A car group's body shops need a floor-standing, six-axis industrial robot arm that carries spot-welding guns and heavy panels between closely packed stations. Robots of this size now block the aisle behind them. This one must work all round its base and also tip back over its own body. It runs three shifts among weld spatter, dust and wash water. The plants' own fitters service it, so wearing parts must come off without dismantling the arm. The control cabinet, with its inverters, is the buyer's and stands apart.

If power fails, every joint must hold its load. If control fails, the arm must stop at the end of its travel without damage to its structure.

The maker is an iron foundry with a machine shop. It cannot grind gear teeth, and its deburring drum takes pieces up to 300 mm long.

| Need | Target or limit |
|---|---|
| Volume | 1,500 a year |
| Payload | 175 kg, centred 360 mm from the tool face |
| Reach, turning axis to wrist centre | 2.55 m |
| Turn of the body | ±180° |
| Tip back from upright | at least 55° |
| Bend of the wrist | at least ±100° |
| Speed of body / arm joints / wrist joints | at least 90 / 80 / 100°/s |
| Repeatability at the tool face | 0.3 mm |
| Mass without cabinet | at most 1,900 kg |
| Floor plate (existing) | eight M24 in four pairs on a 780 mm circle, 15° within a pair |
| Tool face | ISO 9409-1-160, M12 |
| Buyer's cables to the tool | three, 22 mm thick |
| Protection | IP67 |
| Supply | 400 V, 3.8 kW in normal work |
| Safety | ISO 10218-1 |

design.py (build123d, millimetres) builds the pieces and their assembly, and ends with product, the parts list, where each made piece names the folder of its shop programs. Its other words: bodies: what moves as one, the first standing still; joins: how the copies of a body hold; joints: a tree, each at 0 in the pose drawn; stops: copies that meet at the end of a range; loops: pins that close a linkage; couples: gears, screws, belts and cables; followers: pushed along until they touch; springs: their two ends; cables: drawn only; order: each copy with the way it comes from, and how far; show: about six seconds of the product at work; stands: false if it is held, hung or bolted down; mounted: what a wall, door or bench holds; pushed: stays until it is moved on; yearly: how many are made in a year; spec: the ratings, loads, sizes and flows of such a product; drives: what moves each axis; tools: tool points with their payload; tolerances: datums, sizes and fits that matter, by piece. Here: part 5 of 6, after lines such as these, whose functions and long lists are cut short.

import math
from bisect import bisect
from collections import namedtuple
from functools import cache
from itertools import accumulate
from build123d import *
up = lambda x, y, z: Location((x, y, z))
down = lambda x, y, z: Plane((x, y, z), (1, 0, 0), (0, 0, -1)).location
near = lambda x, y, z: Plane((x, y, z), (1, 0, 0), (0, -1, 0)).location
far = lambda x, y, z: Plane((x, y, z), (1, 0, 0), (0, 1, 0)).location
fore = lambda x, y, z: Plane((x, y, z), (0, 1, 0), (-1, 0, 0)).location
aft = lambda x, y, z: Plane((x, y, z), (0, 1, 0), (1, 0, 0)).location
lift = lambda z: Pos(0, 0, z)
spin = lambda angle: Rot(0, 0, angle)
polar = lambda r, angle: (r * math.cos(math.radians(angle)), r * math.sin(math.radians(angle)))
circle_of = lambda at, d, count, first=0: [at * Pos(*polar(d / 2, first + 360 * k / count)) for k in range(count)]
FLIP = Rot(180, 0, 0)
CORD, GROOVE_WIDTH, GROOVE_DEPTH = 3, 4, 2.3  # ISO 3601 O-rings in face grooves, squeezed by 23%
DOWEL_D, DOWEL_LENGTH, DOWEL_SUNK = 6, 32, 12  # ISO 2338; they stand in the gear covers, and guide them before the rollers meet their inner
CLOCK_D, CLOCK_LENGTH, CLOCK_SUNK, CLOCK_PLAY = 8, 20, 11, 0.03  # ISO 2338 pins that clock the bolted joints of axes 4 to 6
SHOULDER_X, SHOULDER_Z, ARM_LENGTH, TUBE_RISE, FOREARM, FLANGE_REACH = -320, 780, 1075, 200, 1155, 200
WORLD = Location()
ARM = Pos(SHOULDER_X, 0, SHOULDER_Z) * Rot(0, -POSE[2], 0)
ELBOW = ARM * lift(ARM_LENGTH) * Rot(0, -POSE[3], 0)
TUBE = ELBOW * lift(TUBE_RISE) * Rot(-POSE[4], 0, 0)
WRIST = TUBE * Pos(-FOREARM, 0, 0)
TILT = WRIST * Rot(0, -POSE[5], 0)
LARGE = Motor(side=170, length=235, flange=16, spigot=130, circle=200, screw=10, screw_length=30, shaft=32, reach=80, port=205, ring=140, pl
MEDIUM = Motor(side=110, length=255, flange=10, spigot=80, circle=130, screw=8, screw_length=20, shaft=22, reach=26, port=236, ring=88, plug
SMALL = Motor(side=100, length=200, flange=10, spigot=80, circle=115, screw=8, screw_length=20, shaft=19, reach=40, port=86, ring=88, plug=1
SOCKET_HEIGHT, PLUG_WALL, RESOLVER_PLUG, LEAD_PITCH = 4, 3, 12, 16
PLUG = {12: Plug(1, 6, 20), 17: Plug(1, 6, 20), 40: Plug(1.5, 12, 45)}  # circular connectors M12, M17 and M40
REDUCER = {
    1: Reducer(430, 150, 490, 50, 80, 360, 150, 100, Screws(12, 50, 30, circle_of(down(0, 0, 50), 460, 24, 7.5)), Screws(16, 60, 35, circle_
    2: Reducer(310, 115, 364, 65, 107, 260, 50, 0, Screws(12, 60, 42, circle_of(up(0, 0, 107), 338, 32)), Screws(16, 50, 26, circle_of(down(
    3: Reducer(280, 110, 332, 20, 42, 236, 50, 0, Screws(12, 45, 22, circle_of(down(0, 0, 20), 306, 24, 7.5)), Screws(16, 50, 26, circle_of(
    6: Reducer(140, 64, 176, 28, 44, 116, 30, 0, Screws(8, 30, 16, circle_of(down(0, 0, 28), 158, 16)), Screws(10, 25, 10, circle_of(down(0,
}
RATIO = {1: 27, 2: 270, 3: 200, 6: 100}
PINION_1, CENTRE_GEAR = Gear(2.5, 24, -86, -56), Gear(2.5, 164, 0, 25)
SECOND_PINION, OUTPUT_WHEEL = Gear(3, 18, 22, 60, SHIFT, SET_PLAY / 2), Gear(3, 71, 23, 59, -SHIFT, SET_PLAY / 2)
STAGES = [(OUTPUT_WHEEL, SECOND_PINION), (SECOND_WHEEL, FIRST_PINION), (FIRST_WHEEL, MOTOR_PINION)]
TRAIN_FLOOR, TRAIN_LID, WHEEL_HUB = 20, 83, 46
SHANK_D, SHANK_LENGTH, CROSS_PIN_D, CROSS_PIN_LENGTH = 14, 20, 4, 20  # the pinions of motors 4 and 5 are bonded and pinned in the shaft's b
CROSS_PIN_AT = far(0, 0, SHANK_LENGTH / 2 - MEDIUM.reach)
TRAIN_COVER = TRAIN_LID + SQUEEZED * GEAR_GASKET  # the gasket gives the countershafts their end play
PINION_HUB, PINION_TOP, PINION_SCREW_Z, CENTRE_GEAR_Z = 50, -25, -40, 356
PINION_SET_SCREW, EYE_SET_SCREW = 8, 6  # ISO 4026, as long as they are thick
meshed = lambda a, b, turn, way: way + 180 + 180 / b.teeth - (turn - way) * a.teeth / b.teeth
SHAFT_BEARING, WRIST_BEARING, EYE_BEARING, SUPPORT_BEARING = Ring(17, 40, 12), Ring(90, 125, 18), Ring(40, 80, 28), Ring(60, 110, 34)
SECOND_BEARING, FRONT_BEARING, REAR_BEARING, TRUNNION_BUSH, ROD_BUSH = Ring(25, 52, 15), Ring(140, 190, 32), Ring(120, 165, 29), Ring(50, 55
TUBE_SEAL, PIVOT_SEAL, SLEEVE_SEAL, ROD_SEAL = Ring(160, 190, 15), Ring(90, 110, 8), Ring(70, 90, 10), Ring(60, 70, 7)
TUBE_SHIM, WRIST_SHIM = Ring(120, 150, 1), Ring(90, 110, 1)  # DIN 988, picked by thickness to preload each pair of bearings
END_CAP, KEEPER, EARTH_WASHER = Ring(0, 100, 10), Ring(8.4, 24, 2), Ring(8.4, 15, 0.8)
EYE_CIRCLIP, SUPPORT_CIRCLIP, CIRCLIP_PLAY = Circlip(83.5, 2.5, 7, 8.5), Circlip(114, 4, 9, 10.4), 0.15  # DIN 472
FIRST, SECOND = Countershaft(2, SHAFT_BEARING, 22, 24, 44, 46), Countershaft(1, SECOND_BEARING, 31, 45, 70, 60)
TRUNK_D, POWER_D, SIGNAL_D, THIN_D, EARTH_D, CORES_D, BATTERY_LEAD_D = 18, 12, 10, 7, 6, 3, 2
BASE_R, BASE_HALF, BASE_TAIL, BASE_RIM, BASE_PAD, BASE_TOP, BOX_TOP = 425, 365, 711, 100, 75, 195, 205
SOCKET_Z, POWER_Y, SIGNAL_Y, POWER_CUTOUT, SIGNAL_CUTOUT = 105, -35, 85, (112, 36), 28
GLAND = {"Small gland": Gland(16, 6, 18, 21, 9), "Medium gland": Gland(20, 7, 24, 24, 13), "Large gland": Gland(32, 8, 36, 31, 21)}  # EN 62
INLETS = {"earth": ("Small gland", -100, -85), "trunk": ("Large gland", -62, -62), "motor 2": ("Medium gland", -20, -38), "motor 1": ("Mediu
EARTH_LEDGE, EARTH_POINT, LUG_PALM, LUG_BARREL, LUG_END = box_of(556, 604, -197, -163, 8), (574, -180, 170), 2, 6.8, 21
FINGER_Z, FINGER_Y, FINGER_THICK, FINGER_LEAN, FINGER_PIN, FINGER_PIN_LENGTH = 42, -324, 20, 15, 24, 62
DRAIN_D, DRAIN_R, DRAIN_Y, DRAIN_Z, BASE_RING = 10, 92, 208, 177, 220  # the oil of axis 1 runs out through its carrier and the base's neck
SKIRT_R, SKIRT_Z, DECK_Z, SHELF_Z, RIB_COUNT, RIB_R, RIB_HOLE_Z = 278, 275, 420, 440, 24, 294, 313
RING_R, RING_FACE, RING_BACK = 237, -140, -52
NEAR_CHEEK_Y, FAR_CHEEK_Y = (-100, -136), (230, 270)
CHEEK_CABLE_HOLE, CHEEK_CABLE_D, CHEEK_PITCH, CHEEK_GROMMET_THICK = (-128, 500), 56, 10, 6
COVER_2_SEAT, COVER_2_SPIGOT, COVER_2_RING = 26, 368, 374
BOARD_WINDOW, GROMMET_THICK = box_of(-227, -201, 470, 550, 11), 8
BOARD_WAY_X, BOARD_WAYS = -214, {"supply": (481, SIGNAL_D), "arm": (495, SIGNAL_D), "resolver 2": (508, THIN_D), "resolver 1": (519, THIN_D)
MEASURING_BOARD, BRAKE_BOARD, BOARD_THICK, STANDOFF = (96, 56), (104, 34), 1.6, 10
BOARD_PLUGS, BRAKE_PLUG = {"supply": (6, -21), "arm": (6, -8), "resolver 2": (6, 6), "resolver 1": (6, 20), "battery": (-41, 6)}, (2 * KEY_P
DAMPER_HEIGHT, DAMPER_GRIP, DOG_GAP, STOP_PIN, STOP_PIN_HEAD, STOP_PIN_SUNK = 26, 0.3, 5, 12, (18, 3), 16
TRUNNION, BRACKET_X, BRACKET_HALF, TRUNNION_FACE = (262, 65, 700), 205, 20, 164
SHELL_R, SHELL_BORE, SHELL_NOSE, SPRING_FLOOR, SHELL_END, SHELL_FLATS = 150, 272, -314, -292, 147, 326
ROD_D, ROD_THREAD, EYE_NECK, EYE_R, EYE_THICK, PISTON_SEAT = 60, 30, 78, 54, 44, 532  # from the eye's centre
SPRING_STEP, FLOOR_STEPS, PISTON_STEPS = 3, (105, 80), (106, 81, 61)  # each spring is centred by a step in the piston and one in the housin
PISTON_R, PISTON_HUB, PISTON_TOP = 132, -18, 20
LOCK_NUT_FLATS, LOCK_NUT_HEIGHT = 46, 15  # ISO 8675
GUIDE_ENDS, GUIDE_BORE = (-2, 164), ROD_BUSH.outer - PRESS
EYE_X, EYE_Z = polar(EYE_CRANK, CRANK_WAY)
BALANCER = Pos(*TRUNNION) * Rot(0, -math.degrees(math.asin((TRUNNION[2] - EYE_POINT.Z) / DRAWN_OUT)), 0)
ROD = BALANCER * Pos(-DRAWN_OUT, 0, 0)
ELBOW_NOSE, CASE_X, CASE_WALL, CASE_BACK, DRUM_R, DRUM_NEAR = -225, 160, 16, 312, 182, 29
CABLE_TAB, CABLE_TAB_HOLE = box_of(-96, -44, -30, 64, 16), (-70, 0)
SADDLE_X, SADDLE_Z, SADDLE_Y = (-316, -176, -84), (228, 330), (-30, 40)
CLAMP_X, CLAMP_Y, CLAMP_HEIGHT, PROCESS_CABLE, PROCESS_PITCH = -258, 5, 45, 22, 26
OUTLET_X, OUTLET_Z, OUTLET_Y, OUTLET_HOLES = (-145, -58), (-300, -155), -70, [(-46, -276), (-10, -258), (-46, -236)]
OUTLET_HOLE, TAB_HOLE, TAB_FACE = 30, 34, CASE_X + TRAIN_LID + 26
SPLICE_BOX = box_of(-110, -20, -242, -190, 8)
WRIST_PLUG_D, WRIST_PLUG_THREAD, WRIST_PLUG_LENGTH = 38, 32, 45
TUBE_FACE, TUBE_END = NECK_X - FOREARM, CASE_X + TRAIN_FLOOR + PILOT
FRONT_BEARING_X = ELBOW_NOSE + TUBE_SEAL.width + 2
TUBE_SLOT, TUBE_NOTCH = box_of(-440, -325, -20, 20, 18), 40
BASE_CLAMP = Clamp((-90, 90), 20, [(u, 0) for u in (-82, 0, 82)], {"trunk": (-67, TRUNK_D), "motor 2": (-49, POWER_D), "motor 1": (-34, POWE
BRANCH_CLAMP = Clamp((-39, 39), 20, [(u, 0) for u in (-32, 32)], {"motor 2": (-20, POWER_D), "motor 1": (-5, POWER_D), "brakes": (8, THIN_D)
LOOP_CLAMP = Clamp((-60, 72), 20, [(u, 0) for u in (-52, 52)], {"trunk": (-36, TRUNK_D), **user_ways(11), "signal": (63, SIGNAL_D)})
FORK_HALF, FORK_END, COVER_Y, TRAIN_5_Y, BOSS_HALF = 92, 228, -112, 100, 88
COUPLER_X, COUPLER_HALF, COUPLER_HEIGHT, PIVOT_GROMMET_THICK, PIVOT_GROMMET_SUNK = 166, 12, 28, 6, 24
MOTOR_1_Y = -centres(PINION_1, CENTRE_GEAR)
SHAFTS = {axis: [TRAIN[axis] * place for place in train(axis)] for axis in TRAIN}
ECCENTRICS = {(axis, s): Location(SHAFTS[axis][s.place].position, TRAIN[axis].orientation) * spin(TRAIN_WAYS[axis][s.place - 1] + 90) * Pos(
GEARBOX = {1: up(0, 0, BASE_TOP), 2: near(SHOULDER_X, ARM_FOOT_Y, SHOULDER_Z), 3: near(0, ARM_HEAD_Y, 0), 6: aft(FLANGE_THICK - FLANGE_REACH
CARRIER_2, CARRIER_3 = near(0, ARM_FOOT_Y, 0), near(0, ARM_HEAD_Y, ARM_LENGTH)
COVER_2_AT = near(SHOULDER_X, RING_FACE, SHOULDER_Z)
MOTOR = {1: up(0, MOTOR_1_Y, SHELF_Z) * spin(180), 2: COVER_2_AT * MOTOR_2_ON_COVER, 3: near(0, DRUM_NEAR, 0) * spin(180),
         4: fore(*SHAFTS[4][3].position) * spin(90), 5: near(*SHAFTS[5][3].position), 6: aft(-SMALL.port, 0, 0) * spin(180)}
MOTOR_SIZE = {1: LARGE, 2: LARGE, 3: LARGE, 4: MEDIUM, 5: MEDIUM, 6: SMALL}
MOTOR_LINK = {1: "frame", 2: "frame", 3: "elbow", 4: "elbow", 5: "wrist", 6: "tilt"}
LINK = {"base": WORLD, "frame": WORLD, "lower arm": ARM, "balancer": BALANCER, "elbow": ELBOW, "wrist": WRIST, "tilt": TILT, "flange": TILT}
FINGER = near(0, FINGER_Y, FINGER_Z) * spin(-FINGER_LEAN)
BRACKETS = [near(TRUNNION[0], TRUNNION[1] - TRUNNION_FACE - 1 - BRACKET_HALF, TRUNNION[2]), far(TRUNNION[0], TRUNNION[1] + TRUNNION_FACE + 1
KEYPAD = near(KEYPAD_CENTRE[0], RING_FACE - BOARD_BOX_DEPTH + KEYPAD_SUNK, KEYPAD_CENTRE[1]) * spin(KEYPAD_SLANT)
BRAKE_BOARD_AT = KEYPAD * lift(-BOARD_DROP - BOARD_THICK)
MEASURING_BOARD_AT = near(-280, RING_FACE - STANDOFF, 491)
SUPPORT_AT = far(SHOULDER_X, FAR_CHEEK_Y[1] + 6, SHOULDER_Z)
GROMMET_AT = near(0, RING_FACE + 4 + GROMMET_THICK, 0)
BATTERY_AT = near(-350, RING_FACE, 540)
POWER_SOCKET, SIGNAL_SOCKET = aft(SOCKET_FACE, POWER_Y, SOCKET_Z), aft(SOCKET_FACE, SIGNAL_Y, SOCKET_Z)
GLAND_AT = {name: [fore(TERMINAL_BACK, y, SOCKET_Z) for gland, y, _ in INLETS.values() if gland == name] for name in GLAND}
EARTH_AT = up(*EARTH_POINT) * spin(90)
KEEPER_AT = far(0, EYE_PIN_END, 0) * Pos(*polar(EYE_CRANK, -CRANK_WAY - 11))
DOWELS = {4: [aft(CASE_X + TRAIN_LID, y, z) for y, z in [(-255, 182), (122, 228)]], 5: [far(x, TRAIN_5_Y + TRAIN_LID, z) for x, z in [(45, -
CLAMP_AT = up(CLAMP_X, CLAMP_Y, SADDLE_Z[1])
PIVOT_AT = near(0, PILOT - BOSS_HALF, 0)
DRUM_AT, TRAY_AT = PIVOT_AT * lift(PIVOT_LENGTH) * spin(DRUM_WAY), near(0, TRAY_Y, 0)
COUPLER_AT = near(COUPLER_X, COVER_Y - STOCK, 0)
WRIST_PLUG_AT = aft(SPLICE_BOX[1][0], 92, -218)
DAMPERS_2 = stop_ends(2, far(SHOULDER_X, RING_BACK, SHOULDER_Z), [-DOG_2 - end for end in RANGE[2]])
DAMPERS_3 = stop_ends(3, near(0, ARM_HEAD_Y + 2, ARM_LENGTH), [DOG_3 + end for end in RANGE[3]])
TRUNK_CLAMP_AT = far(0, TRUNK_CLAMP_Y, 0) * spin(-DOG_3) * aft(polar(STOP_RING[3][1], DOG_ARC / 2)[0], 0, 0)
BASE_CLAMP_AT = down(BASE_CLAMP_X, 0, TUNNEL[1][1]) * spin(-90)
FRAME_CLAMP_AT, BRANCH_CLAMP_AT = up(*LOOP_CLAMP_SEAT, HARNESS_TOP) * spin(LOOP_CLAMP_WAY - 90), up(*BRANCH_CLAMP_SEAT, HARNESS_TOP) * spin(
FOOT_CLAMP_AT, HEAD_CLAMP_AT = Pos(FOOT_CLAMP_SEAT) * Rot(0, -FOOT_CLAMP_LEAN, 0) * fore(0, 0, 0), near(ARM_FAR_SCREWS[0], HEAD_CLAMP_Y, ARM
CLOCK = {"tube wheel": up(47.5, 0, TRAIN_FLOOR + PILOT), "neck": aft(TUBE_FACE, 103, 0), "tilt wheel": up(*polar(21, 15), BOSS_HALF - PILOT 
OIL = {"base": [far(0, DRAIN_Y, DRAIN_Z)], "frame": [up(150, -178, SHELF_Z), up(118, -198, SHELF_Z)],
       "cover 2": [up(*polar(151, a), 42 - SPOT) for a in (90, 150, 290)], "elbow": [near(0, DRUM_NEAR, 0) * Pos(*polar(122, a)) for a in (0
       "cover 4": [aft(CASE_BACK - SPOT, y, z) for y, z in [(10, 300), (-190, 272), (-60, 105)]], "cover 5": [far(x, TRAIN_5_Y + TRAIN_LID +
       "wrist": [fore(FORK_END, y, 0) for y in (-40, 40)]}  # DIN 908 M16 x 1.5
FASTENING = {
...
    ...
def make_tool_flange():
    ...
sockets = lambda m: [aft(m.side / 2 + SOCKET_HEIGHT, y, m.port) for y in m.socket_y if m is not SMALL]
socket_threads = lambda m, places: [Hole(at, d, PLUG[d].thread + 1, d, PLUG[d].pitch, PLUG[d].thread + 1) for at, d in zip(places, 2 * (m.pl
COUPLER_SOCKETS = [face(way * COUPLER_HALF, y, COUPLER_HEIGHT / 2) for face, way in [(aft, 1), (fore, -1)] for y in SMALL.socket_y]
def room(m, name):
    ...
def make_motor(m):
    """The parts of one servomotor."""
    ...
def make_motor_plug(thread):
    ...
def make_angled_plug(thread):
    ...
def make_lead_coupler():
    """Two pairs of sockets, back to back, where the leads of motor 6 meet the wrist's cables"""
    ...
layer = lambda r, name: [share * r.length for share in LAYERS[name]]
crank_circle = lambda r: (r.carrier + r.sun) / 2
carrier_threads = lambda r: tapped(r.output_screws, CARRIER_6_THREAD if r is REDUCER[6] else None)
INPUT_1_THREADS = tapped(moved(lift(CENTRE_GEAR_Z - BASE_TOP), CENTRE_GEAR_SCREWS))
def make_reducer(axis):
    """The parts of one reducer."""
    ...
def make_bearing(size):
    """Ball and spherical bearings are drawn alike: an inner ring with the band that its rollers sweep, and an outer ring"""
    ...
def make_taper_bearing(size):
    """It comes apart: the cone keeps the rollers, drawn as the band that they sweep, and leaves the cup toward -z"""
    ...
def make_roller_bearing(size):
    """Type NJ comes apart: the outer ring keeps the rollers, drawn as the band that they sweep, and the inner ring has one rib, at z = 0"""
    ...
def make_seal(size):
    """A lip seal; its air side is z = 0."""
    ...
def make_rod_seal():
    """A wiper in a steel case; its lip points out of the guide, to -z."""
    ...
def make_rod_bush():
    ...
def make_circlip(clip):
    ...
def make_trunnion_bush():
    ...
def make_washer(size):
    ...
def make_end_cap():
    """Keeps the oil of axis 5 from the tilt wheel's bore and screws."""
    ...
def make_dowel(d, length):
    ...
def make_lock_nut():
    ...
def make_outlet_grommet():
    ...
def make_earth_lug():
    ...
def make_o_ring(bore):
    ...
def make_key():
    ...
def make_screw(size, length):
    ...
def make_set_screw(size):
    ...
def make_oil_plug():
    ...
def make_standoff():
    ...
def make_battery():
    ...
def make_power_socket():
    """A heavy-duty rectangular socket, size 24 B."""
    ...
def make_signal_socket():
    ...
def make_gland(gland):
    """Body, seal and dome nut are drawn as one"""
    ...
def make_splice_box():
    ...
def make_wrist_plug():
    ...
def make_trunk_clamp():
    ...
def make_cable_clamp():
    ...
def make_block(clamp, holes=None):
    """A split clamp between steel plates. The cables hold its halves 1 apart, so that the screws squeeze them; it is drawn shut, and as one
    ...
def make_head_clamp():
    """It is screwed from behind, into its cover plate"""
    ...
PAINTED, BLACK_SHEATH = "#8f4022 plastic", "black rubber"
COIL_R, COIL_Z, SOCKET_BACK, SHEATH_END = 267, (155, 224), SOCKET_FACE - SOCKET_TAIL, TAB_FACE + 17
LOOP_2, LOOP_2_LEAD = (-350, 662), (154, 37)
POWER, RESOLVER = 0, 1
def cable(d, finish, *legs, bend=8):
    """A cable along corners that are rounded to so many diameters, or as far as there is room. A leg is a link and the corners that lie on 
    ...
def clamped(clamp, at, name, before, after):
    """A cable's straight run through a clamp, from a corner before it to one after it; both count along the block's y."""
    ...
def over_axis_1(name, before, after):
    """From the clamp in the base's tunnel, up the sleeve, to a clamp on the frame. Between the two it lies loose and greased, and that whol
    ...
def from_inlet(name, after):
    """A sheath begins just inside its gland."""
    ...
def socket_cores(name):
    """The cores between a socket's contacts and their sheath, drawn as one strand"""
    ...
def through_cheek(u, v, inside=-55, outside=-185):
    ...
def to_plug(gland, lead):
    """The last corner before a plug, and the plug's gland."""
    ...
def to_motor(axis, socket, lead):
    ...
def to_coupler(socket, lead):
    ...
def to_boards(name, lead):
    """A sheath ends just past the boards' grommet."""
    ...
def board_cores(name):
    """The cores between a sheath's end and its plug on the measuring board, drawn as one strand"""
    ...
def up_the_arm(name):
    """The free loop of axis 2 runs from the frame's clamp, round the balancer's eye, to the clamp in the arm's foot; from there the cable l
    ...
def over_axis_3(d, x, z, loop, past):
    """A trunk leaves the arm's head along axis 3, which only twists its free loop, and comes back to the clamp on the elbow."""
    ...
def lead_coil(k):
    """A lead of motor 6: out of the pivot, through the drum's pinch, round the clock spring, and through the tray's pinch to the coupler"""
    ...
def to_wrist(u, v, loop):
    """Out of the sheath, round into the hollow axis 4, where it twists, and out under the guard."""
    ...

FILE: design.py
def process_cable(k):
    """One of the user's three. Its spare end is wound on the neck guard and stays with the base; it enters the rear box, rises through axis 1 and the lower arm, and runs over the elbow to the outlet bracket."""
    s = (k - 1) * (PROCESS_CABLE + 1)
    coil = [(*polar(COIL_R, -22.5), COIL_Z[1] + s)] + [(*polar(COIL_R / math.cos(math.pi / 8), 90 + 45 * n), COIL_Z[n > 6] + s) for n in reversed(range(14))]
    x, (y, z) = CLAMP_X + (k - 1) * PROCESS_PITCH, OUTLET_HOLES[k]
    return cable(PROCESS_CABLE, BLACK_SHEATH,
                 ("base", *coil, (300, 278 - s, COIL_Z[0] + s), (500, 278 - s, 116), (639, 278 - s, 116), (639, 278 - s, 195), (639, 278 - s, 365 + s), (800 + s, 260 - s, 365 + s), (895 + s, 250 - s, 150),
                  (850, 250 - s, 30), (680, 200 - s, 30), (555 + s / 2, 200 - s, 30)),
                 *over_axis_1(k, 100 + s / 2, LOOP_2_LEAD[0]), *up_the_arm(k), ("lower arm", (15 - s, 236, ARM_LENGTH + s)),
                 ("elbow", (9 + s / 5, 385, 1.4 * s - 12), (x + 20, 350, 200 + s), (x - 120 + 0.7 * s, 175, 330), *[(x, y, SADDLE_Z[1] + CLAMP_HEIGHT / 2) for y in (70, -12, -142)],
                  (-270 + s, -142, 130), (-312 + s, -135 - s / 2, -95), (-270 + s, -80, -225 + s), (-150, y, z), (OUTLET_X[1] + 12, y, z)), bend=12)


SPLICE_FRONT = SPLICE_BOX[0][0]
CABLES = [
    # Motors 1 and 2, the brake board and the measuring board
    cable(POWER_D, PAINTED, *from_inlet("motor 1", 32), ("frame", *through_cheek(1, 1, -98), (-185, -205, 570), *to_motor(1, POWER, 45))),
    cable(POWER_D, PAINTED, *from_inlet("motor 2", 36), ("frame", *through_cheek(1, -1, -108), (-150, -280, 452), (-265, -345, 418), *to_motor(2, POWER, 155))),
    cable(THIN_D, PAINTED, ("frame", *to_boards("resolver 1", 75)[::-1], *through_cheek(-1, 1, -65, -205), (-185, -240, 570), *to_motor(1, RESOLVER, 65))),
    cable(THIN_D, PAINTED, ("frame", *to_boards("resolver 2", 75)[::-1], *through_cheek(-1, -1, -65), (-165, -268, 468), (-250, -340, 445), *to_motor(2, RESOLVER, 160)), bend=14),
    cable(THIN_D, BLACK_SHEATH, *from_inlet("brakes", 22), ("frame", (-140, -40, 515), *to_boards("brakes", 100)), bend=14),
    cable(SIGNAL_D, BLACK_SHEATH, *from_inlet("supply", 30), ("frame", (-160, -45, 481), *to_boards("supply", 90)), bend=14),
    *[cable(CORES_D, "grey plastic", socket_cores(name)) for name in INLETS if name != "earth"],
    *[board_cores(name) for name in BOARD_WAYS if name in BOARD_PLUGS],
    # The brake board's cores lie in a loop, so that the cover can be lifted to unplug them
    cable(CORES_D, "grey plastic", ("frame", *to_boards("brakes", -12)[::-1], (-238, -151, 560), (-279, -151, 554), (-279, -146, 527), *to_plug(BRAKE_BOARD_AT * down(*BRAKE_PLUG, 0), 30)), bend=4),
    *[cable(BATTERY_LEAD_D, f"{colour} plastic", ("frame", (4 * pole - 350, RING_FACE - 18, 529), (4 * pole - 350, RING_FACE - 18, 518), (4 * pole - 346, RING_FACE - 34, 499 + 2 * pole),
                                                  *to_plug(MEASURING_BOARD_AT * up(*BOARD_PLUGS["battery"], BOARD_THICK) * Pos(0, 1.25 * pole), 22)))
      for pole, colour in [(-1, "red"), (1, "black")]],
    # The trunks for axes 3 to 6
    cable(TRUNK_D, BLACK_SHEATH, *from_inlet("trunk", LOOP_2_LEAD[0]), *up_the_arm("trunk"),
          *over_axis_3(TRUNK_D, -34, ARM_LENGTH, 346, 76), ("elbow", (-275, 76, -30), (-250, 102, -226), (SPLICE_FRONT, 102, -226))),
    cable(SIGNAL_D, BLACK_SHEATH, ("frame", *to_boards("arm", 75)[::-1], *[(x, y, DECK_Z + SIGNAL_D / 2 + 1) for x, y in [(-222, 20), (-222, 200), (-60, 200)]], *clamped(LOOP_CLAMP, FRAME_CLAMP_AT, "signal", -55, LOOP_2_LEAD[0])),
          *up_the_arm("signal"), *over_axis_3(SIGNAL_D, -52, ARM_LENGTH - 18, 326, 98), ("elbow", (-300, 98, -30), (-285, 80, -232), (SPLICE_FRONT, 80, -232)), bend=14),
    # Motors 3 and 4
    cable(POWER_D, BLACK_SHEATH, ("elbow", (SPLICE_FRONT, 81, -216), (-215, 81, -216), (-215, -60, -130), *to_motor(3, POWER, 75))),
    cable(THIN_D, BLACK_SHEATH, ("elbow", (SPLICE_FRONT, 77, -200), (-190, 77, -200), (-190, -50, -110), *to_motor(3, RESOLVER, 65))),
    cable(THIN_D, PAINTED, ("elbow", (SPLICE_FRONT, 87, -200), (-215, 87, -195), (-250, -70, 20), *to_motor(4, POWER, 65)), bend=14),

    cable(THIN_D, PAINTED, ("elbow", (SPLICE_FRONT, 97, -200), (-228, 97, -195), (-262, -75, 10), *to_motor(4, RESOLVER, 70)), bend=14),
    # Motors 5 and 6: a harness of its own from the wrist plug, in one sheath as far as the tab, then four cables
    cable(TRUNK_D, PAINTED, ("elbow", *to_plug(WRIST_PLUG_AT * lift(WRIST_PLUG_LENGTH), 125)[::-1], (182, -45, -80), (182, *CABLE_TAB_HOLE), (CASE_X + TRAIN_LID, *CABLE_TAB_HOLE), (SHEATH_END, *CABLE_TAB_HOLE))),
    *[cable(THIN_D, BLACK_SHEATH, *to_wrist(-1, v, 388 - 7 * v), ("wrist", (450, -104, -4 * v), *to_motor(5, k, 18))) for k, v in [(POWER, 1), (RESOLVER, -1)]],
    *[cable(THIN_D, BLACK_SHEATH, *to_wrist(1, v, 368 - 7 * v), ("wrist", (392, -95, -4 * v), (360, -97, -59.5 * v), (240, -127, -60 * v), *to_coupler(k, 16)), bend=3.2) for k, v in [(POWER, 1), (RESOLVER, -1)]],
    lead_coil(POWER), lead_coil(RESOLVER),
    # Protective earth, from the power socket to a screw of its own
    cable(EARTH_D, "#9bbf1f plastic", socket_cores("earth"), ("base", (495, INLETS["earth"][1], SOCKET_Z), (495, INLETS["earth"][1], EARTH_POINT[2]), *to_plug(EARTH_AT * aft(LUG_END, 0, LUG_BARREL / 2), 60))),
    # The user's cables, and the thin leads that hang from their ends
    *[process_cable(k) for k in range(3)],
    *[cable(THIN_D, BLACK_SHEATH, ("elbow", (OUTLET_X[1] + 12, y, z), *[(x, y, height) for x, height in [(OUTLET_X[1] + 35, z), *hang]]), bend=30)
      for (y, z), hang in zip(OUTLET_HOLES, [[(6, -397), (48, -529), (82, -582)], [(30, -400), (133, -542)], [(25, -306), (64, -404)]])],
    cable(4, BLACK_SHEATH, ("elbow", (OUTLET_X[1] + 12, -47, -277), (-30, -47, -277), (-33, -47, -430), (-17, -47, -548))),
]

# ---------------------------------------------------------------- Where the copies stand

MOTOR_NAME = {LARGE: "Large motor", MEDIUM: "Medium motor", SMALL: "Small motor"}
GEARBOX_LINK = {1: "frame", 2: "frame", 3: "elbow", 6: "tilt"}
CARRIER_LINK = {1: "base", 2: "lower arm", 3: "lower arm", 6: "flange"}
MOTOR_AT = {axis: LINK[MOTOR_LINK[axis]] * at for axis, at in MOTOR.items()}
CASE_AT = {axis: LINK[GEARBOX_LINK[axis]] * at for axis, at in GEARBOX.items()}
CARRIER_AT = {**CASE_AT, 2: ARM * CARRIER_2, 3: ARM * CARRIER_3}
SHAFT_AT = {axis: [LINK[MOTOR_LINK[axis]] * at for at in SHAFTS[axis]] for axis in SHAFTS}
ROTOR_AT = {**MOTOR_AT, 1: up(0, MOTOR_1_Y, SHELF_Z) * spin(meshed(CENTRE_GEAR, PINION_1, 0, -90)), **{axis: SHAFT_AT[axis][3] * FLIP for axis in SHAFTS}}
shaft_rings = lambda s, lid: [SHAFT_AT[axis][s.place] * at for axis in SHAFTS for at in (down(0, 0, TRAIN_FLOOR), lift(lid))]
ECCENTRIC_AT = {s: [LINK[MOTOR_LINK[axis]] * ECCENTRICS[axis, s] * at for axis in SHAFTS for at in (lift(TRAIN_FLOOR - s.bearing.width), lift(TRAIN_COVER + s.bearing.width) * FLIP)] for s in (FIRST, SECOND)}
CLOCK_AT = [SHAFT_AT[4][0] * CLOCK["tube wheel"], TUBE * CLOCK["neck"], SHAFT_AT[5][0] * CLOCK["tilt wheel"], CASE_AT[6] * CLOCK["flange"]]
SPRING_AT = [BALANCER * aft(SPRING_FLOOR - k * SPRING_STEP, 0, 0) for k in range(3)]
WRIST_BEARINGS = [WRIST * face(0, side * (BEARING_5_Y - WRIST_BEARING.width), 0) for face, side in [(near, -1), (far, 1)]]
EYE_BEARING_AT = ROD * far(0, -EYE_BEARING.width / 2, 0)
SUPPORT_BEARING_AT = ARM * SUPPORT_FACE * FLIP
FRONT_BEARING_AT, REAR_BEARING_AT = TUBE * aft(FRONT_BEARING_X, 0, 0), TUBE * fore(CASE_X + TRAIN_FLOOR, 0, 0)
IN_GROOVE = lift(-GROOVE_DEPTH / 2)
LARGE_RINGS = [MOTOR_AT[1], MOTOR_AT[2], MOTOR_AT[3], CARRIER_AT[2], CARRIER_AT[3], TILT * TILT_FACE]
STOPS = DAMPERS_2 + [ARM * at for at in DAMPERS_3]
DAMPER_AT = [at * lift(DAMPER_HEIGHT / 2) * hand for at, hand in zip(STOPS, 2 * (FLIP, WORLD))]
PINION_SCREW_AT = ROTOR_AT[1] * far(0, LARGE.shaft / 2 + PINION_SET_SCREW, PINION_SCREW_Z)
PLUGS = {axis: [MOTOR_AT[axis] * at for at in sockets(MOTOR_SIZE[axis])] for axis in MOTOR} | {6: [WRIST * COUPLER_AT * at for at in COUPLER_SOCKETS]}
OIL_PLUGS = [(link, place * at) for name, link, place in [("base", "base", WORLD), ("frame", "frame", WORLD), ("cover 2", "frame", COVER_2_AT), ("elbow", "elbow", ELBOW), ("cover 4", "elbow", ELBOW), ("cover 5", "wrist", WRIST), ("wrist", "wrist", WRIST)] for at in OIL[name]]
SCREW_COPIES = [(name, (screws.size, screws.length), LINK.get(link, WORLD) * at) for name, (link, screws) in FASTENING.items() for at in screws.seats]

axes_with = lambda m: [axis for axis in MOTOR if MOTOR_SIZE[axis] is m]
motor_parts, reducer_parts, bearing_parts = cache(make_motor), cache(make_reducer), cache(make_bearing)


def placed(piece, places):
    return [place * piece for place in places]


def motors(m, part):
    shifts = [0, room(m, "rear_bearing")[1] - room(m, "front_bearing")[1]] if part == "bearing" else [0]
    return placed(motor_parts(m)[part], [(ROTOR_AT if part == "rotor" else MOTOR_AT)[axis] * lift(z) for axis in axes_with(m) for z in shifts])


def reducer(axis, part):
    r = REDUCER[axis]
    gap = lambda a, b: lift(layer(r, b)[0] - layer(r, a)[0])
    inside = {"bearing": [WORLD, gap("front", "rear")], "disc": [WORLD, gap("disc", "second_disc") * spin(180)], "crank": circle_of(WORLD, crank_circle(r), 3)}.get(part, [WORLD])
    if part == "input" and not r.hollow:
        return [Location(CASE_AT[axis].position, MOTOR_AT[axis].orientation) * reducer_parts(axis)[part]]
    return placed(reducer_parts(axis)[part], [(CASE_AT if part == "case" else CARRIER_AT)[axis] * at for at in inside])


def glands(name):
    return placed(make_gland(GLAND[name]), GLAND_AT[name])


def screws(*kind):
    return placed(make_screw(*kind), [at for name, other, at in SCREW_COPIES if other == kind])


if __name__ == "__main__":
    assembly = Compound(children=[
        WORLD * make_base(),  # Base-1
        WORLD * make_base_cover(),  # Base cover-1
        WORLD * make_socket_plate(),  # Socket plate-1
        WORLD * make_socket_gasket(),  # Socket gasket-1
        WORLD * make_terminal_box(),  # Terminal box-1
        WORLD * make_terminal_gasket(),  # Terminal gasket-1
        *glands("Small gland"),  # Small gland
        *glands("Medium gland"),  # Medium gland
        *glands("Large gland"),  # Large gland
        WORLD * make_neck_guard(),  # Neck guard-1
        POWER_SOCKET * make_power_socket(),  # Power socket-1
        SIGNAL_SOCKET * make_signal_socket(),  # Signal socket-1
        EARTH_AT * make_earth_lug(),  # Earth lug-1
        EARTH_AT * lift(LUG_PALM) * make_washer(EARTH_WASHER),  # Earth lock washer-1
        FINGER * make_stop_finger(),  # Stop finger-1
        WORLD * make_finger_cover(),  # Finger cover-1
        far(0, 3 - BASE_HALF, FINGER_Z) * make_finger_pin(),  # Finger pin-1
        WORLD * make_base_sleeve(),  # Base sleeve-1
        BASE_CLAMP_AT * make_block(BASE_CLAMP),  # Base clamp-1
        lift(CENTRE_GEAR_Z) * make_centre_gear(),  # Centre gear-1
        ROTOR_AT[1] * make_motor_pinion(),  # Motor pinion-1
        PINION_SCREW_AT * make_set_screw(PINION_SET_SCREW),  # Pinion set screw-1
        WORLD * make_frame(),  # Frame-1
        COVER_2_AT * make_shoulder_cover(),  # Shoulder cover-1
        WORLD * make_board_cover(),  # Board cover-1
        WORLD * make_board_gasket(),  # Board gasket-1
        KEYPAD * make_keypad(),  # Keypad-1
        GROMMET_AT * make_board_grommet(),  # Board grommet-1
        near(CHEEK_CABLE_HOLE[0], NEAR_CHEEK_Y[1] + GROMMET_THICK, CHEEK_CABLE_HOLE[1]) * make_cheek_grommet(),  # Cheek grommet-1
        BRAKE_BOARD_AT * make_brake_board(),  # Brake board-1
        MEASURING_BOARD_AT * make_measuring_board(),  # Measuring board-1
        *placed(make_standoff(), STANDOFFS),  # Standoff
        BATTERY_AT * make_battery(),  # Battery-1
        WORLD * make_harness_bracket(),  # Harness bracket-1
        BRANCH_CLAMP_AT * make_block(BRANCH_CLAMP),  # Branch clamp-1
        *placed(make_block(LOOP_CLAMP), [FRAME_CLAMP_AT, ARM * FOOT_CLAMP_AT]),  # Loop clamp
        ARM * HEAD_CLAMP_AT * make_head_clamp(),  # Head clamp-1
        *placed(make_stop_pin(), STOPS),  # Stop pin
        *placed(make_shoulder_damper(), DAMPER_AT[:2]),  # Shoulder damper
        *placed(make_damper(), DAMPER_AT[2:]),  # Damper
        ARM * make_lower_arm(),  # Lower arm-1
        SUPPORT_AT * make_support_shaft(),  # Support shaft-1
        ARM * SUPPORT_FACE * make_circlip(SUPPORT_CIRCLIP),  # Support circlip-1
        ARM * far(EYE_X, 0, EYE_Z) * make_eye_pin(),  # Eye pin-1
        ARM * SPACER_FACE * make_eye_spacer(),  # Eye spacer-1
        ARM * KEEPER_AT * make_washer(KEEPER),  # Keeper washer-1
        BALANCER * make_balancer_housing(),  # Balancer housing-1
        BALANCER * aft(SHELL_END, 0, 0) * make_end_plate(),  # End plate-1
        BALANCER * aft(SHELL_NOSE, 0, 0) * make_rod_guide(),  # Rod guide-1
        *placed(make_rod_bush(), [BALANCER * aft(SHELL_NOSE + z, 0, 0) for z in (GUIDE_ENDS[0] + 1, GUIDE_ENDS[1] - ROD_BUSH.width - 1)]),  # Rod bush
        SPRING_AT[0] * make_outer_spring(),  # Outer spring-1
        SPRING_AT[1] * make_middle_spring(),  # Middle spring-1
        SPRING_AT[2] * make_inner_spring(),  # Inner spring-1
        ROD * aft(0, 0, 0) * make_balancer_rod(),  # Balancer rod-1
        ROD * aft(PISTON_SEAT, 0, 0) * make_piston(),  # Piston-1
        ROD * aft(PISTON_SEAT + PISTON_TOP, 0, 0) * make_lock_nut(),  # Lock nut-1
        ROD * far(0, 0, 0) * make_rod_eye(),  # Rod eye-1
        EYE_BEARING_AT * lift(EYE_BEARING.width) * make_circlip(EYE_CIRCLIP),  # Eye circlip-1
        ROD * far(0, ROD_THREAD / 2 + EYE_SET_SCREW, 0) * EYE_LOCK * make_set_screw(EYE_SET_SCREW),  # Eye set screw-1
        *placed(make_trunnion_bracket(), BRACKETS),  # Trunnion bracket
        *placed(make_trunnion_bush(), [at * lift(-BRACKET_HALF - 0.8) for at in BRACKETS]),  # Trunnion bush
        ELBOW * make_elbow_housing(),  # Elbow housing-1
        ELBOW * make_elbow_cover(),  # Elbow cover-1
        ELBOW * make_elbow_gasket(),  # Elbow gasket-1
        ELBOW * aft(TAB_FACE, *CABLE_TAB_HOLE) * make_tab_grommet(),  # Tab grommet-1
        ELBOW * make_cable_saddle(),  # Cable saddle-1
        ELBOW * CLAMP_AT * make_cable_clamp(),  # Cable clamp-1
        ELBOW * make_outlet_bracket(),  # Outlet bracket-1
        *placed(make_outlet_grommet(), [ELBOW * aft(OUTLET_X[1], y, z) for y, z in OUTLET_HOLES]),  # Outlet grommet
        ELBOW * make_splice_box(),  # Splice box-1
        ELBOW * WRIST_PLUG_AT * make_wrist_plug(),  # Wrist plug-1
        ELBOW * TRUNK_CLAMP_AT * make_trunk_clamp(),  # Trunk clamp-1
        TUBE * make_arm_tube(),  # Arm tube-1
        TUBE * make_cable_guard(),  # Cable guard-1
        TUBE * aft(TUBE_SLOT[0][0] - 20, 0, 0) * make_cable_grip(),  # Cable grip-1
        TUBE * aft(TUBE_END, 0, 0) * make_tube_sleeve(),  # Tube sleeve-1
        SHAFT_AT[4][0] * make_tube_wheel(),  # Tube wheel-1
        SHAFT_AT[5][0] * make_tilt_wheel(),  # Tilt wheel-1
        SHAFT_AT[4][0] * lift(TRAIN_FLOOR) * make_washer(TUBE_SHIM),  # Tube shim-1
        TILT * near(0, -BEARING_5_Y, 0) * make_washer(WRIST_SHIM),  # Wrist shim-1
        SHAFT_AT[5][0] * lift(OUTPUT_WHEEL.high) * make_end_cap(),  # End cap-1
        *placed(make_dowel(CLOCK_D, CLOCK_LENGTH), [at * lift(-CLOCK_SUNK) for at in CLOCK_AT]),  # Clocking pin
        *placed(make_dowel(DOWEL_D, DOWEL_LENGTH), [LINK[MOTOR_LINK[axis]] * hole.at * lift(-DOWEL_SUNK) for axis in DOWELS for hole in dowel_holes(axis, in_cover=True)]),  # Dowel
        *placed(make_shank_pinion(), [ROTOR_AT[axis] for axis in SHAFTS]),  # Shank pinion
        *placed(make_dowel(CROSS_PIN_D, CROSS_PIN_LENGTH), [ROTOR_AT[axis] * CROSS_PIN_AT * lift(-CROSS_PIN_LENGTH / 2) for axis in SHAFTS]),  # Cross pin
        *placed(make_first_shaft(), [SHAFT_AT[axis][2] for axis in SHAFTS]),  # First shaft
        *placed(make_first_wheel(), [SHAFT_AT[axis][2] for axis in SHAFTS]),  # First wheel
        *placed(make_second_shaft(), [SHAFT_AT[axis][1] for axis in SHAFTS]),  # Second shaft
        *placed(make_second_wheel(), [SHAFT_AT[axis][1] for axis in SHAFTS]),  # Second wheel
        *placed(make_key(), [SHAFT_AT[axis][s.place] * key_at(s) for axis in SHAFTS for s in (FIRST, SECOND)]),  # Key
        *placed(make_first_eccentric(), ECCENTRIC_AT[FIRST]),  # First eccentric
        *placed(make_second_eccentric(), ECCENTRIC_AT[SECOND]),  # Second eccentric
        WRIST * make_wrist_housing(),  # Wrist housing-1
        WRIST * make_long_cover(),  # Long cover-1
        WRIST * make_wrist_gear_cover(),  # Wrist gear cover-1
        WRIST * make_wrist_gasket(),  # Wrist gasket-1
        WRIST * COUPLER_AT * make_lead_coupler(),  # Lead coupler-1
        WRIST * TRAY_AT * make_lead_tray(),  # Lead tray-1
        WRIST * TRAY_AT * make_tray_lid(),  # Tray lid-1
        TILT * make_tilt_housing(),  # Tilt housing-1
        TILT * make_motor_cap(),  # Motor cap-1
        TILT * PIVOT_AT * make_cable_pivot(),  # Cable pivot-1
        TILT * DRUM_AT * lift(-PIVOT_GROMMET_SUNK) * make_pivot_grommet(),  # Pivot grommet-1
        TILT * DRUM_AT * make_lead_drum(),  # Lead drum-1
        CASE_AT[6] * make_tool_flange(),  # Tool flange-1
        *motors(LARGE, "housing"),  # Large motor housing
        *motors(LARGE, "stator"),  # Large motor stator
        *motors(LARGE, "rotor"),  # Large motor rotor
        *motors(LARGE, "bearing"),  # Large motor bearing
        *motors(LARGE, "brake"),  # Large motor brake
        *motors(LARGE, "resolver"),  # Large motor resolver
        *motors(MEDIUM, "housing"),  # Medium motor housing
        *motors(MEDIUM, "stator"),  # Medium motor stator
        *motors(MEDIUM, "rotor"),  # Medium motor rotor
        *motors(MEDIUM, "bearing"),  # Medium motor bearing
        *motors(MEDIUM, "brake"),  # Medium motor brake
        *motors(MEDIUM, "resolver"),  # Medium motor resolver
        *motors(SMALL, "housing"),  # Small motor housing
        *motors(SMALL, "stator"),  # Small motor stator
        *motors(SMALL, "rotor"),  # Small motor rotor
        *motors(SMALL, "bearing"),  # Small motor bearing
        *motors(SMALL, "brake"),  # Small motor brake
        *motors(SMALL, "resolver"),  # Small motor resolver
        *placed(make_motor_plug(LARGE.plug), [PLUGS[axis][POWER] for axis in (1, 2, 3)]),  # Large plug
        *placed(make_motor_plug(SMALL.plug), [PLUGS[5][POWER], *PLUGS[6][POWER::2]]),  # Small plug
        *placed(make_motor_plug(RESOLVER_PLUG), [PLUGS[axis][RESOLVER] for axis in (1, 2, 3, 5)] + PLUGS[6][RESOLVER::2]),  # Resolver plug
        PLUGS[4][POWER] * make_angled_plug(MEDIUM.plug),  # Angled plug-1
        PLUGS[4][RESOLVER] * make_angled_plug(RESOLVER_PLUG),  # Angled resolver plug-1
        *reducer(1, "case"),  # Reducer 1 case
        *reducer(1, "carrier"),  # Reducer 1 carrier
        *reducer(1, "bearing"),  # Reducer 1 bearing
        *reducer(1, "disc"),  # Reducer 1 disc
        *reducer(1, "crank"),  # Reducer 1 crank
        *reducer(1, "input"),  # Reducer 1 input
        *reducer(2, "case"),  # Reducer 2 case
        *reducer(2, "carrier"),  # Reducer 2 carrier
        *reducer(2, "bearing"),  # Reducer 2 bearing
        *reducer(2, "disc"),  # Reducer 2 disc
        *reducer(2, "crank"),  # Reducer 2 crank
        *reducer(2, "input"),  # Reducer 2 input

        *reducer(3, "case"),  # Reducer 3 case
        *reducer(3, "carrier"),  # Reducer 3 carrier
        *reducer(3, "bearing"),  # Reducer 3 bearing
        *reducer(3, "disc"),  # Reducer 3 disc
        *reducer(3, "crank"),  # Reducer 3 crank
        *reducer(3, "input"),  # Reducer 3 input
        *reducer(6, "case"),  # Reducer 6 case
        *reducer(6, "carrier"),  # Reducer 6 carrier
        *reducer(6, "bearing"),  # Reducer 6 bearing
        *reducer(6, "disc"),  # Reducer 6 disc
        *reducer(6, "crank"),  # Reducer 6 crank
        *reducer(6, "input"),  # Reducer 6 input
        SUPPORT_BEARING_AT * bearing_parts(SUPPORT_BEARING)["inner"],  # Support bearing inner ring-1
        SUPPORT_BEARING_AT * bearing_parts(SUPPORT_BEARING)["outer"],  # Support bearing outer ring-1
        EYE_BEARING_AT * bearing_parts(EYE_BEARING)["inner"],  # Eye bearing inner ring-1
        EYE_BEARING_AT * bearing_parts(EYE_BEARING)["outer"],  # Eye bearing outer ring-1
        FRONT_BEARING_AT * make_taper_bearing(FRONT_BEARING)["inner"],  # Front bearing inner ring-1
        FRONT_BEARING_AT * make_taper_bearing(FRONT_BEARING)["outer"],  # Front bearing outer ring-1
        REAR_BEARING_AT * make_taper_bearing(REAR_BEARING)["inner"],  # Rear bearing inner ring-1
        REAR_BEARING_AT * make_taper_bearing(REAR_BEARING)["outer"],  # Rear bearing outer ring-1
        *placed(make_roller_bearing(SHAFT_BEARING)["inner"], shaft_rings(FIRST, TRAIN_LID)),  # Shaft bearing inner ring
        *placed(make_roller_bearing(SHAFT_BEARING)["outer"], shaft_rings(FIRST, TRAIN_COVER)),  # Shaft bearing outer ring
        *placed(make_roller_bearing(SECOND_BEARING)["inner"], shaft_rings(SECOND, TRAIN_LID)),  # Second bearing inner ring
        *placed(make_roller_bearing(SECOND_BEARING)["outer"], shaft_rings(SECOND, TRAIN_COVER)),  # Second bearing outer ring
        *placed(bearing_parts(WRIST_BEARING)["inner"], WRIST_BEARINGS),  # Wrist bearing inner ring
        *placed(bearing_parts(WRIST_BEARING)["outer"], WRIST_BEARINGS),  # Wrist bearing outer ring
        *placed(make_seal(PIVOT_SEAL), [down(0, 0, DECK_Z - 4), WRIST * near(0, -FORK_HALF - 1, 0), WRIST * far(0, FORK_HALF + 1, 0)]),  # Pivot seal
        TUBE * aft(ELBOW_NOSE + 1, 0, 0) * make_seal(TUBE_SEAL),  # Tube seal-1
        TUBE * fore(CASE_BACK - 1, 0, 0) * make_seal(SLEEVE_SEAL),  # Sleeve seal-1
        BALANCER * aft(SHELL_NOSE + GUIDE_ENDS[0] - ROD_SEAL.width, 0, 0) * make_rod_seal(),  # Rod seal-1
        *placed(make_o_ring(LARGE.ring), [at * IN_GROOVE for at in LARGE_RINGS]),  # Large O-ring
        *placed(make_o_ring(MEDIUM.ring), [MOTOR_AT[axis] * IN_GROOVE for axis in (4, 5, 6)]),  # Small O-ring
        COVER_2_AT * FLIP * IN_GROOVE * make_o_ring(COVER_2_RING),  # Cover O-ring-1
        GEARBOX[1] * IN_GROOVE * make_o_ring(BASE_RING),  # Base O-ring-1
        down(0, 0, SKIRT_Z) * IN_GROOVE * make_o_ring(REDUCER[1].body),  # Skirt O-ring-1
        GEARBOX[2] * lift(REDUCER[2].low) * IN_GROOVE * make_o_ring(REDUCER[2].body),  # Shoulder O-ring-1
        ELBOW * DRUM_FACE * IN_GROOVE * make_o_ring(REDUCER[3].body),  # Drum O-ring-1
        SLEEVE_AT * IN_GROOVE * make_o_ring(PIVOT_SEAL.bore),  # Sleeve O-ring-1
        TUBE * fore(TUBE_END, 0, 0) * IN_GROOVE * make_o_ring(SLEEVE_SEAL.bore),  # Wheel O-ring-1
        *placed(make_oil_plug(), [at for link, at in OIL_PLUGS]),  # Oil plug
        *screws(3, 6),  # Screw M3x6
        *screws(3, 8),  # Screw M3x8
        *screws(4, 10),  # Screw M4x10
        *screws(4, 12),  # Screw M4x12
        *screws(4, 25),  # Screw M4x25
        *screws(4, 35),  # Screw M4x35
        *screws(5, 16),  # Screw M5x16
        *screws(5, 50),  # Screw M5x50
        *screws(6, 12),  # Screw M6x12
        *screws(6, 20),  # Screw M6x20
        *screws(6, 25),  # Screw M6x25
        *screws(6, 35),  # Screw M6x35
        *screws(6, 45),  # Screw M6x45
        *screws(6, 55),  # Screw M6x55
        *screws(6, 60),  # Screw M6x60
        *screws(8, 16),  # Screw M8x16
        *screws(8, 20),  # Screw M8x20
        *screws(8, 30),  # Screw M8x30
        *screws(8, 35),  # Screw M8x35
        *screws(10, 25),  # Screw M10x25
        *screws(10, 30),  # Screw M10x30
        *screws(10, 35),  # Screw M10x35
        *screws(10, 55),  # Screw M10x55
        *screws(10, 60),  # Screw M10x60
        *screws(12, 40),  # Screw M12x40
        *screws(12, 45),  # Screw M12x45
        *screws(12, 50),  # Screw M12x50
        *screws(12, 60),  # Screw M12x60
        *screws(16, 50),  # Screw M16x50
        *screws(16, 60),  # Screw M16x60
    ])

# ---------------------------------------------------------------- The product

ORANGE, IRON, ALUMINIUM, GEAR_STEEL, SHAFT_STEEL, SHEET_STEEL = "#c8562a paint", "ductile iron", "aluminium A356", "case-hardening steel 16MnCr5", "alloy steel 42CrMo4", "steel DC01"
MADE = [
    (IRON, ORANGE, ["Base", "Frame", "Shoulder cover", "Lower arm", "Balancer housing", "End plate", "Trunnion bracket", "Elbow housing", "Arm tube", "Wrist housing", "Tilt housing"]),
    (ALUMINIUM, ORANGE, ["Terminal box", "Board cover", "Elbow cover", "Long cover", "Wrist gear cover", "Motor cap"]),
    (GEAR_STEEL, "ground steel", ["Centre gear", "Motor pinion", "Shank pinion", "Tube wheel", "Tilt wheel", "First shaft", "First wheel", "Second shaft", "Second wheel"]),
    (SHAFT_STEEL, "bright steel", ["Eye pin", "Eye spacer", "Cable pivot", "Tube sleeve", "First eccentric", "Second eccentric"]), (SHAFT_STEEL, "chrome", ["Balancer rod"]),
    (SHAFT_STEEL, "blackened steel", ["Finger pin", "Stop pin", "Tool flange"]), (SHAFT_STEEL, ORANGE, ["Support shaft"]), (IRON, "blackened steel", ["Rod eye", "Piston"]),
    (SHEET_STEEL, "zinc steel", ["Base cover"]), (SHEET_STEEL, ORANGE, ["Cable guard"]), (SHEET_STEEL, "black paint", ["Finger cover", "Neck guard"]),
    ("structural steel S355", "zinc steel", ["Stop finger", "Socket plate", "Cable saddle", "Outlet bracket"]),
    ("cast iron", "blackened steel", ["Rod guide"]), ("spring steel", "black paint", ["Outer spring", "Middle spring", "Inner spring"]), ("aluminium 6061-T6", "aluminium", ["Base sleeve"]),
    ("acetal (POM)", "black plastic", ["Shoulder damper"]), ("TPU", "black rubber", ["Damper"]),
    ("rubber NBR", "black rubber", ["Socket gasket", "Terminal gasket", "Keypad", "Board grommet", "Cheek grommet", "Tab grommet", "Pivot grommet", "Cable grip", "Board gasket", "Elbow gasket", "Wrist gasket"]),
    ("FR4", "green plastic", ["Brake board", "Measuring board"]),
    ("PA6", "black plastic", ["Lead drum", "Lead tray"]), (SHEET_STEEL, "zinc steel", ["Tray lid"]), ("structural steel S355", "zinc steel", ["Harness bracket"]),
]
# Torque at the shaft in N m, rated and peak, amperes at rated torque, and the speed at which the winding takes 390 V; axis 2 asks 4,050 rpm and 350 V
MOTOR_RATING = {LARGE: (30, 65, 21, 4500), MEDIUM: (10, 20, 5, 3200), SMALL: (6.5, 13, 3.5, 3500)}
MOTOR_GRAMS = {LARGE: 25000, MEDIUM: 11000, SMALL: 7000}
MOTOR_SHARES = dict(housing=0.24, stator=0.42, rotor=0.21, brake=0.09, resolver=0.02, bearing=0.01)
REDUCER_GRAMS = {1: 150000, 2: 65000, 3: 50000, 6: 7500}
REDUCER_SHARES = dict(case=0.4, carrier=0.345, input=0.015, disc=0.065, bearing=0.025, crank=0.02)
TRAIN_RATIO = math.prod(wheel.teeth / pinion.teeth for wheel, pinion in STAGES)
GEARING = {**RATIO, 1: RATIO[1] * CENTRE_GEAR.teeth / PINION_1.teeth, 4: TRAIN_RATIO, 5: TRAIN_RATIO}
EFFICIENCY = {1: 0.8, 2: 0.85, 3: 0.85, 4: 0.92, 5: 0.92, 6: 0.8}
GEARING_LIMIT = {1: 7800, 2: 11000, 3: 7800, 4: 1800, 5: 1800, 6: 1200}  # N m that the gearing bears at start and stop, to which the inverter is limited

copies = lambda name, *numbers: [f"{name}-{k}" for k in numbers or [1]]
thread = lambda hole: {"male": False, "d": hole.size, "pitch": hole.pitch, "from": hole.at.position, "to": (hole.at * lift(-hole.thread)).position}
male = lambda d, pitch, low, high: {"male": True, "d": d, "pitch": pitch, "from": [0, 0, low], "to": [0, 0, high]}
plug_thread = lambda d: male(d, PLUG[d].pitch, 0, -PLUG[d].thread)
way = lambda at: at.z_axis.direction
rings = lambda name, *numbers: copies(f"{name} inner ring", *numbers) + copies(f"{name} outer ring", *numbers)

PIECES = {name: {"folder": name.lower().replace(" ", "_"), "material": material, "finish": finish} for material, finish, names in MADE for name in names}
PIECES["Balancer rod"]["threads"] = [male(ROD_THREAD, 2, ROD_ENDS[0], EYE_NECK), male(ROD_THREAD, 2, PISTON_SEAT + PISTON_HUB, ROD_ENDS[1])]
PIECES["Rod eye"]["threads"] = [thread(EYE_CUTS[-1])]
PIECES["Piston"]["threads"] = [{**male(ROD_THREAD, 2, PISTON_HUB, PISTON_TOP), "male": False}]
for m, name in MOTOR_NAME.items():
    sold = f"AC servomotor {m.side} square, 400 V {MOTOR_RATING[m][2]} A, {MOTOR_RATING[m][0]} N m, to {MOTOR_RATING[m][3]} rpm, IP67, with 24 V brake, resolver, thermistor and shaft seal"
    sold += {MEDIUM: f", shaft {m.shaft} bored {SHANK_D} and cross-reamed {CROSS_PIN_D} for a shank pinion", SMALL: ", on leads"}.get(m, "")
    for part, share in MOTOR_SHARES.items():
        PIECES[f"{name} {part}"] = {"bought": sold, "material": "steel", "finish": {"housing": ORANGE, "stator": "copper", "resolver": "black plastic"}.get(part, "bright steel"), "grams": round(share * MOTOR_GRAMS[m])}
    PIECES[f"{name} housing"]["threads"] = [thread(hole) for hole in socket_threads(m, sockets(m))]
for axis, r in REDUCER.items():
    for part, share in REDUCER_SHARES.items():
        PIECES[f"Reducer {axis} {part}"] = {"bought": f"cycloidal reducer {r.flange} x {r.length}, {RATIO[axis]} to 1, {'greased' if axis == 6 else 'for an oil bath'}, with main bearings and output seal", "material": "steel", "finish": "blackened steel" if part == "case" else "ground steel", "grams": round(share * REDUCER_GRAMS[axis])}
    PIECES[f"Reducer {axis} carrier"]["threads"] = [thread(hole) for hole in carrier_threads(r)]
PIECES["Reducer 1 input"] |= {"grams": 9000, "threads": [thread(hole) for hole in INPUT_1_THREADS]}
PIECES["Reducer 1 crank"]["grams"] = 2000
for name, sold, size, grams in [("Shaft bearing", "cylindrical roller bearing NJ 203 C4", SHAFT_BEARING, 74), ("Second bearing", "cylindrical roller bearing NJ 205 C4", SECOND_BEARING, 140),
                                ("Wrist bearing", "sealed angular contact ball bearing 71918", WRIST_BEARING, 560), ("Eye bearing", "sealed spherical roller bearing BS2-2208", EYE_BEARING, 570),
                                ("Support bearing", "sealed spherical roller bearing BS2-2212", SUPPORT_BEARING, 1300), ("Front bearing", "taper roller bearing 32928", FRONT_BEARING, 2560), ("Rear bearing", "taper roller bearing 32924", REAR_BEARING, 1800)]:
    for part, share in zip(("inner", "outer"), (0.24, 0.76) if "NJ" in sold else (0.65, 0.35)):  # the rollers count with the ring that keeps them
        PIECES[f"{name} {part} ring"] = {"bought": f"{sold}, {size.bore} x {size.outer} x {size.width}", "material": "bearing steel 100Cr6", "finish": "ground steel", "grams": round(share * grams)}
for name, size, grams in [("Tube seal", TUBE_SEAL, 220), ("Pivot seal", PIVOT_SEAL, 55), ("Sleeve seal", SLEEVE_SEAL, 55)]:
    PIECES[name] = {"bought": f"lip seal {size.bore} x {size.outer} x {size.width}, type A, nbr", "material": "rubber", "finish": "black rubber", "grams": grams}
PIECES |= {f"Screw M{size}x{length}": {"bought": f"ISO4762 M{size}x{length}", "finish": "blackened steel"} for name, (size, length), at in SCREW_COPIES}
PIECES |= {name: {"bought": f"ORING {bore}x{CORD}"} for name, bore in [("Large O-ring", LARGE.ring), ("Small O-ring", MEDIUM.ring), ("Cover O-ring", COVER_2_RING), ("Base O-ring", BASE_RING), ("Skirt O-ring", REDUCER[1].body),
                                                                     ("Shoulder O-ring", REDUCER[2].body), ("Drum O-ring", REDUCER[3].body), ("Sleeve O-ring", PIVOT_SEAL.bore), ("Wheel O-ring", SLEEVE_SEAL.bore)]}
PIECES |= {name: {"bought": f"ISO4026 M{size}x{size}", "finish": "blackened steel"} for name, size in [("Pinion set screw", PINION_SET_SCREW), ("Eye set screw", EYE_SET_SCREW)]}
PIECES |= {name: {"bought": f"brass cable gland M{gland.d} x 1.5, cable to {gland.bore} mm, with O-ring, IP68", "material": "brass C360", "finish": "nickel", "grams": round(gland.d ** 2 / 12), "threads": [male(gland.d, 1.5, 0, -gland.thread)]}
           for name, gland in GLAND.items()}
PIECES |= {
    "Trunnion bush": {"bought": "wrapped bush 50 x 55 x 30, steel-backed PTFE", "material": "phosphor bronze", "finish": "bronze", "grams": 95},
    "Dowel": {"bought": f"ISO2338 {DOWEL_D}x{DOWEL_LENGTH}"},
    "Clocking pin": {"bought": f"ISO2338 {CLOCK_D}x{CLOCK_LENGTH}"},
    "Cross pin": {"bought": f"ISO2338 {CROSS_PIN_D}x{CROSS_PIN_LENGTH}"},
    "Rod bush": {"bought": "wrapped bush 60 x 65 x 40, steel-backed PTFE", "material": "phosphor bronze", "finish": "bronze", "grams": 150},
    "Rod seal": {"bought": "rod wiper 60 x 70 x 7/10, nbr in a steel case", "material": "rubber", "finish": "black rubber", "grams": 22},
    "Eye circlip": {"bought": "bore circlip DIN 472 80 x 2.5, groove 83.5 x 2.65", "material": "spring steel", "finish": "blackened steel", "grams": 22},
    "Support circlip": {"bought": "bore circlip DIN 472 110 x 4, groove 114 x 4.15", "material": "spring steel", "finish": "blackened steel", "grams": 65},
    "Tube shim": {"bought": "shim washer DIN988 120 x 150 x 1", "material": "steel", "finish": "bright steel", "grams": 50},
    "Wrist shim": {"bought": "shim washer DIN988 90 x 110 x 1", "material": "steel", "finish": "bright steel", "grams": 25},
    "Keeper washer": {"bought": "large washer ISO7093 M8, 24 x 2, zinc steel", "material": "steel", "finish": "zinc steel", "grams": 6},
    "Lock nut": {"bought": "thin nut ISO8675 M30x2", "material": "steel", "finish": "blackened steel", "grams": 130, "threads": [{**male(ROD_THREAD, 2, 0, LOCK_NUT_HEIGHT), "male": False}]},
    "End cap": {"bought": "gearbox end cap seal 100 x 10, nbr on steel", "material": "rubber", "finish": "black rubber", "grams": 75},
    "Outlet grommet": {"bought": "rubber grommet for a 30 mm hole, 30 x 22, 3 mm panel", "material": "rubber", "finish": "black rubber", "grams": 6},
    "Earth lug": {"bought": "bare ring terminal 10 mm2, M8, tinned", "material": "copper", "finish": "nickel", "grams": 5},
    "Earth lock washer": {"bought": "toothed lock washer DIN6798 A M8, 15 x 0.8, zinc steel", "material": "steel", "finish": "zinc steel", "grams": 1},
    "Key": {"bought": "parallel key DIN6885 A 8 x 7 x 14, steel C45", "material": "steel C45", "finish": "bright steel", "grams": 5},
    "Oil plug": {"bought": "screw plug DIN908 M16x1.5, steel, with captive seal", "material": "mild steel S235", "finish": "blackened steel", "grams": 22, "threads": [male(16, 1.5, 0, -12)]},
    "Standoff": {"bought": "hexagon standoff M3 x 10, male and female", "material": "brass C360", "finish": "brass", "grams": 2, "threads": [male(3, 0.5, 0, -6), {**male(3, 0.5, STANDOFF, STANDOFF - 6), "male": False}]},
    "Battery": {"bought": "lithium battery pack 3.6 V 2.6 Ah, with protection and lead", "material": "ABS", "finish": "blue plastic", "grams": 45},
    "Power socket": {"bought": "heavy-duty modular connector 24 B, panel socket, IP67: three 3-pole modules 690 V 40 A, two 8-pole 400 V 16 A, one 12-pole 250 V 10 A", "material": "aluminium A380", "finish": "grey paint", "grams": 380},
    "Signal socket": {"bought": "circular connector, 12 poles, 60 V 5 A, keyed flange socket, IP67", "material": "zinc", "finish": "nickel", "grams": 90},
    "Large plug": {"bought": "circular power plug M40, keyed, 6 poles, 630 V 70 A, IP67", "material": "zinc", "finish": "black plastic", "grams": 280, "threads": [plug_thread(LARGE.plug)]},
    "Small plug": {"bought": "circular power plug M17, keyed, 7 poles, 630 V 14 A, IP67", "material": "zinc", "finish": "black plastic", "grams": 45, "threads": [plug_thread(SMALL.plug)]},
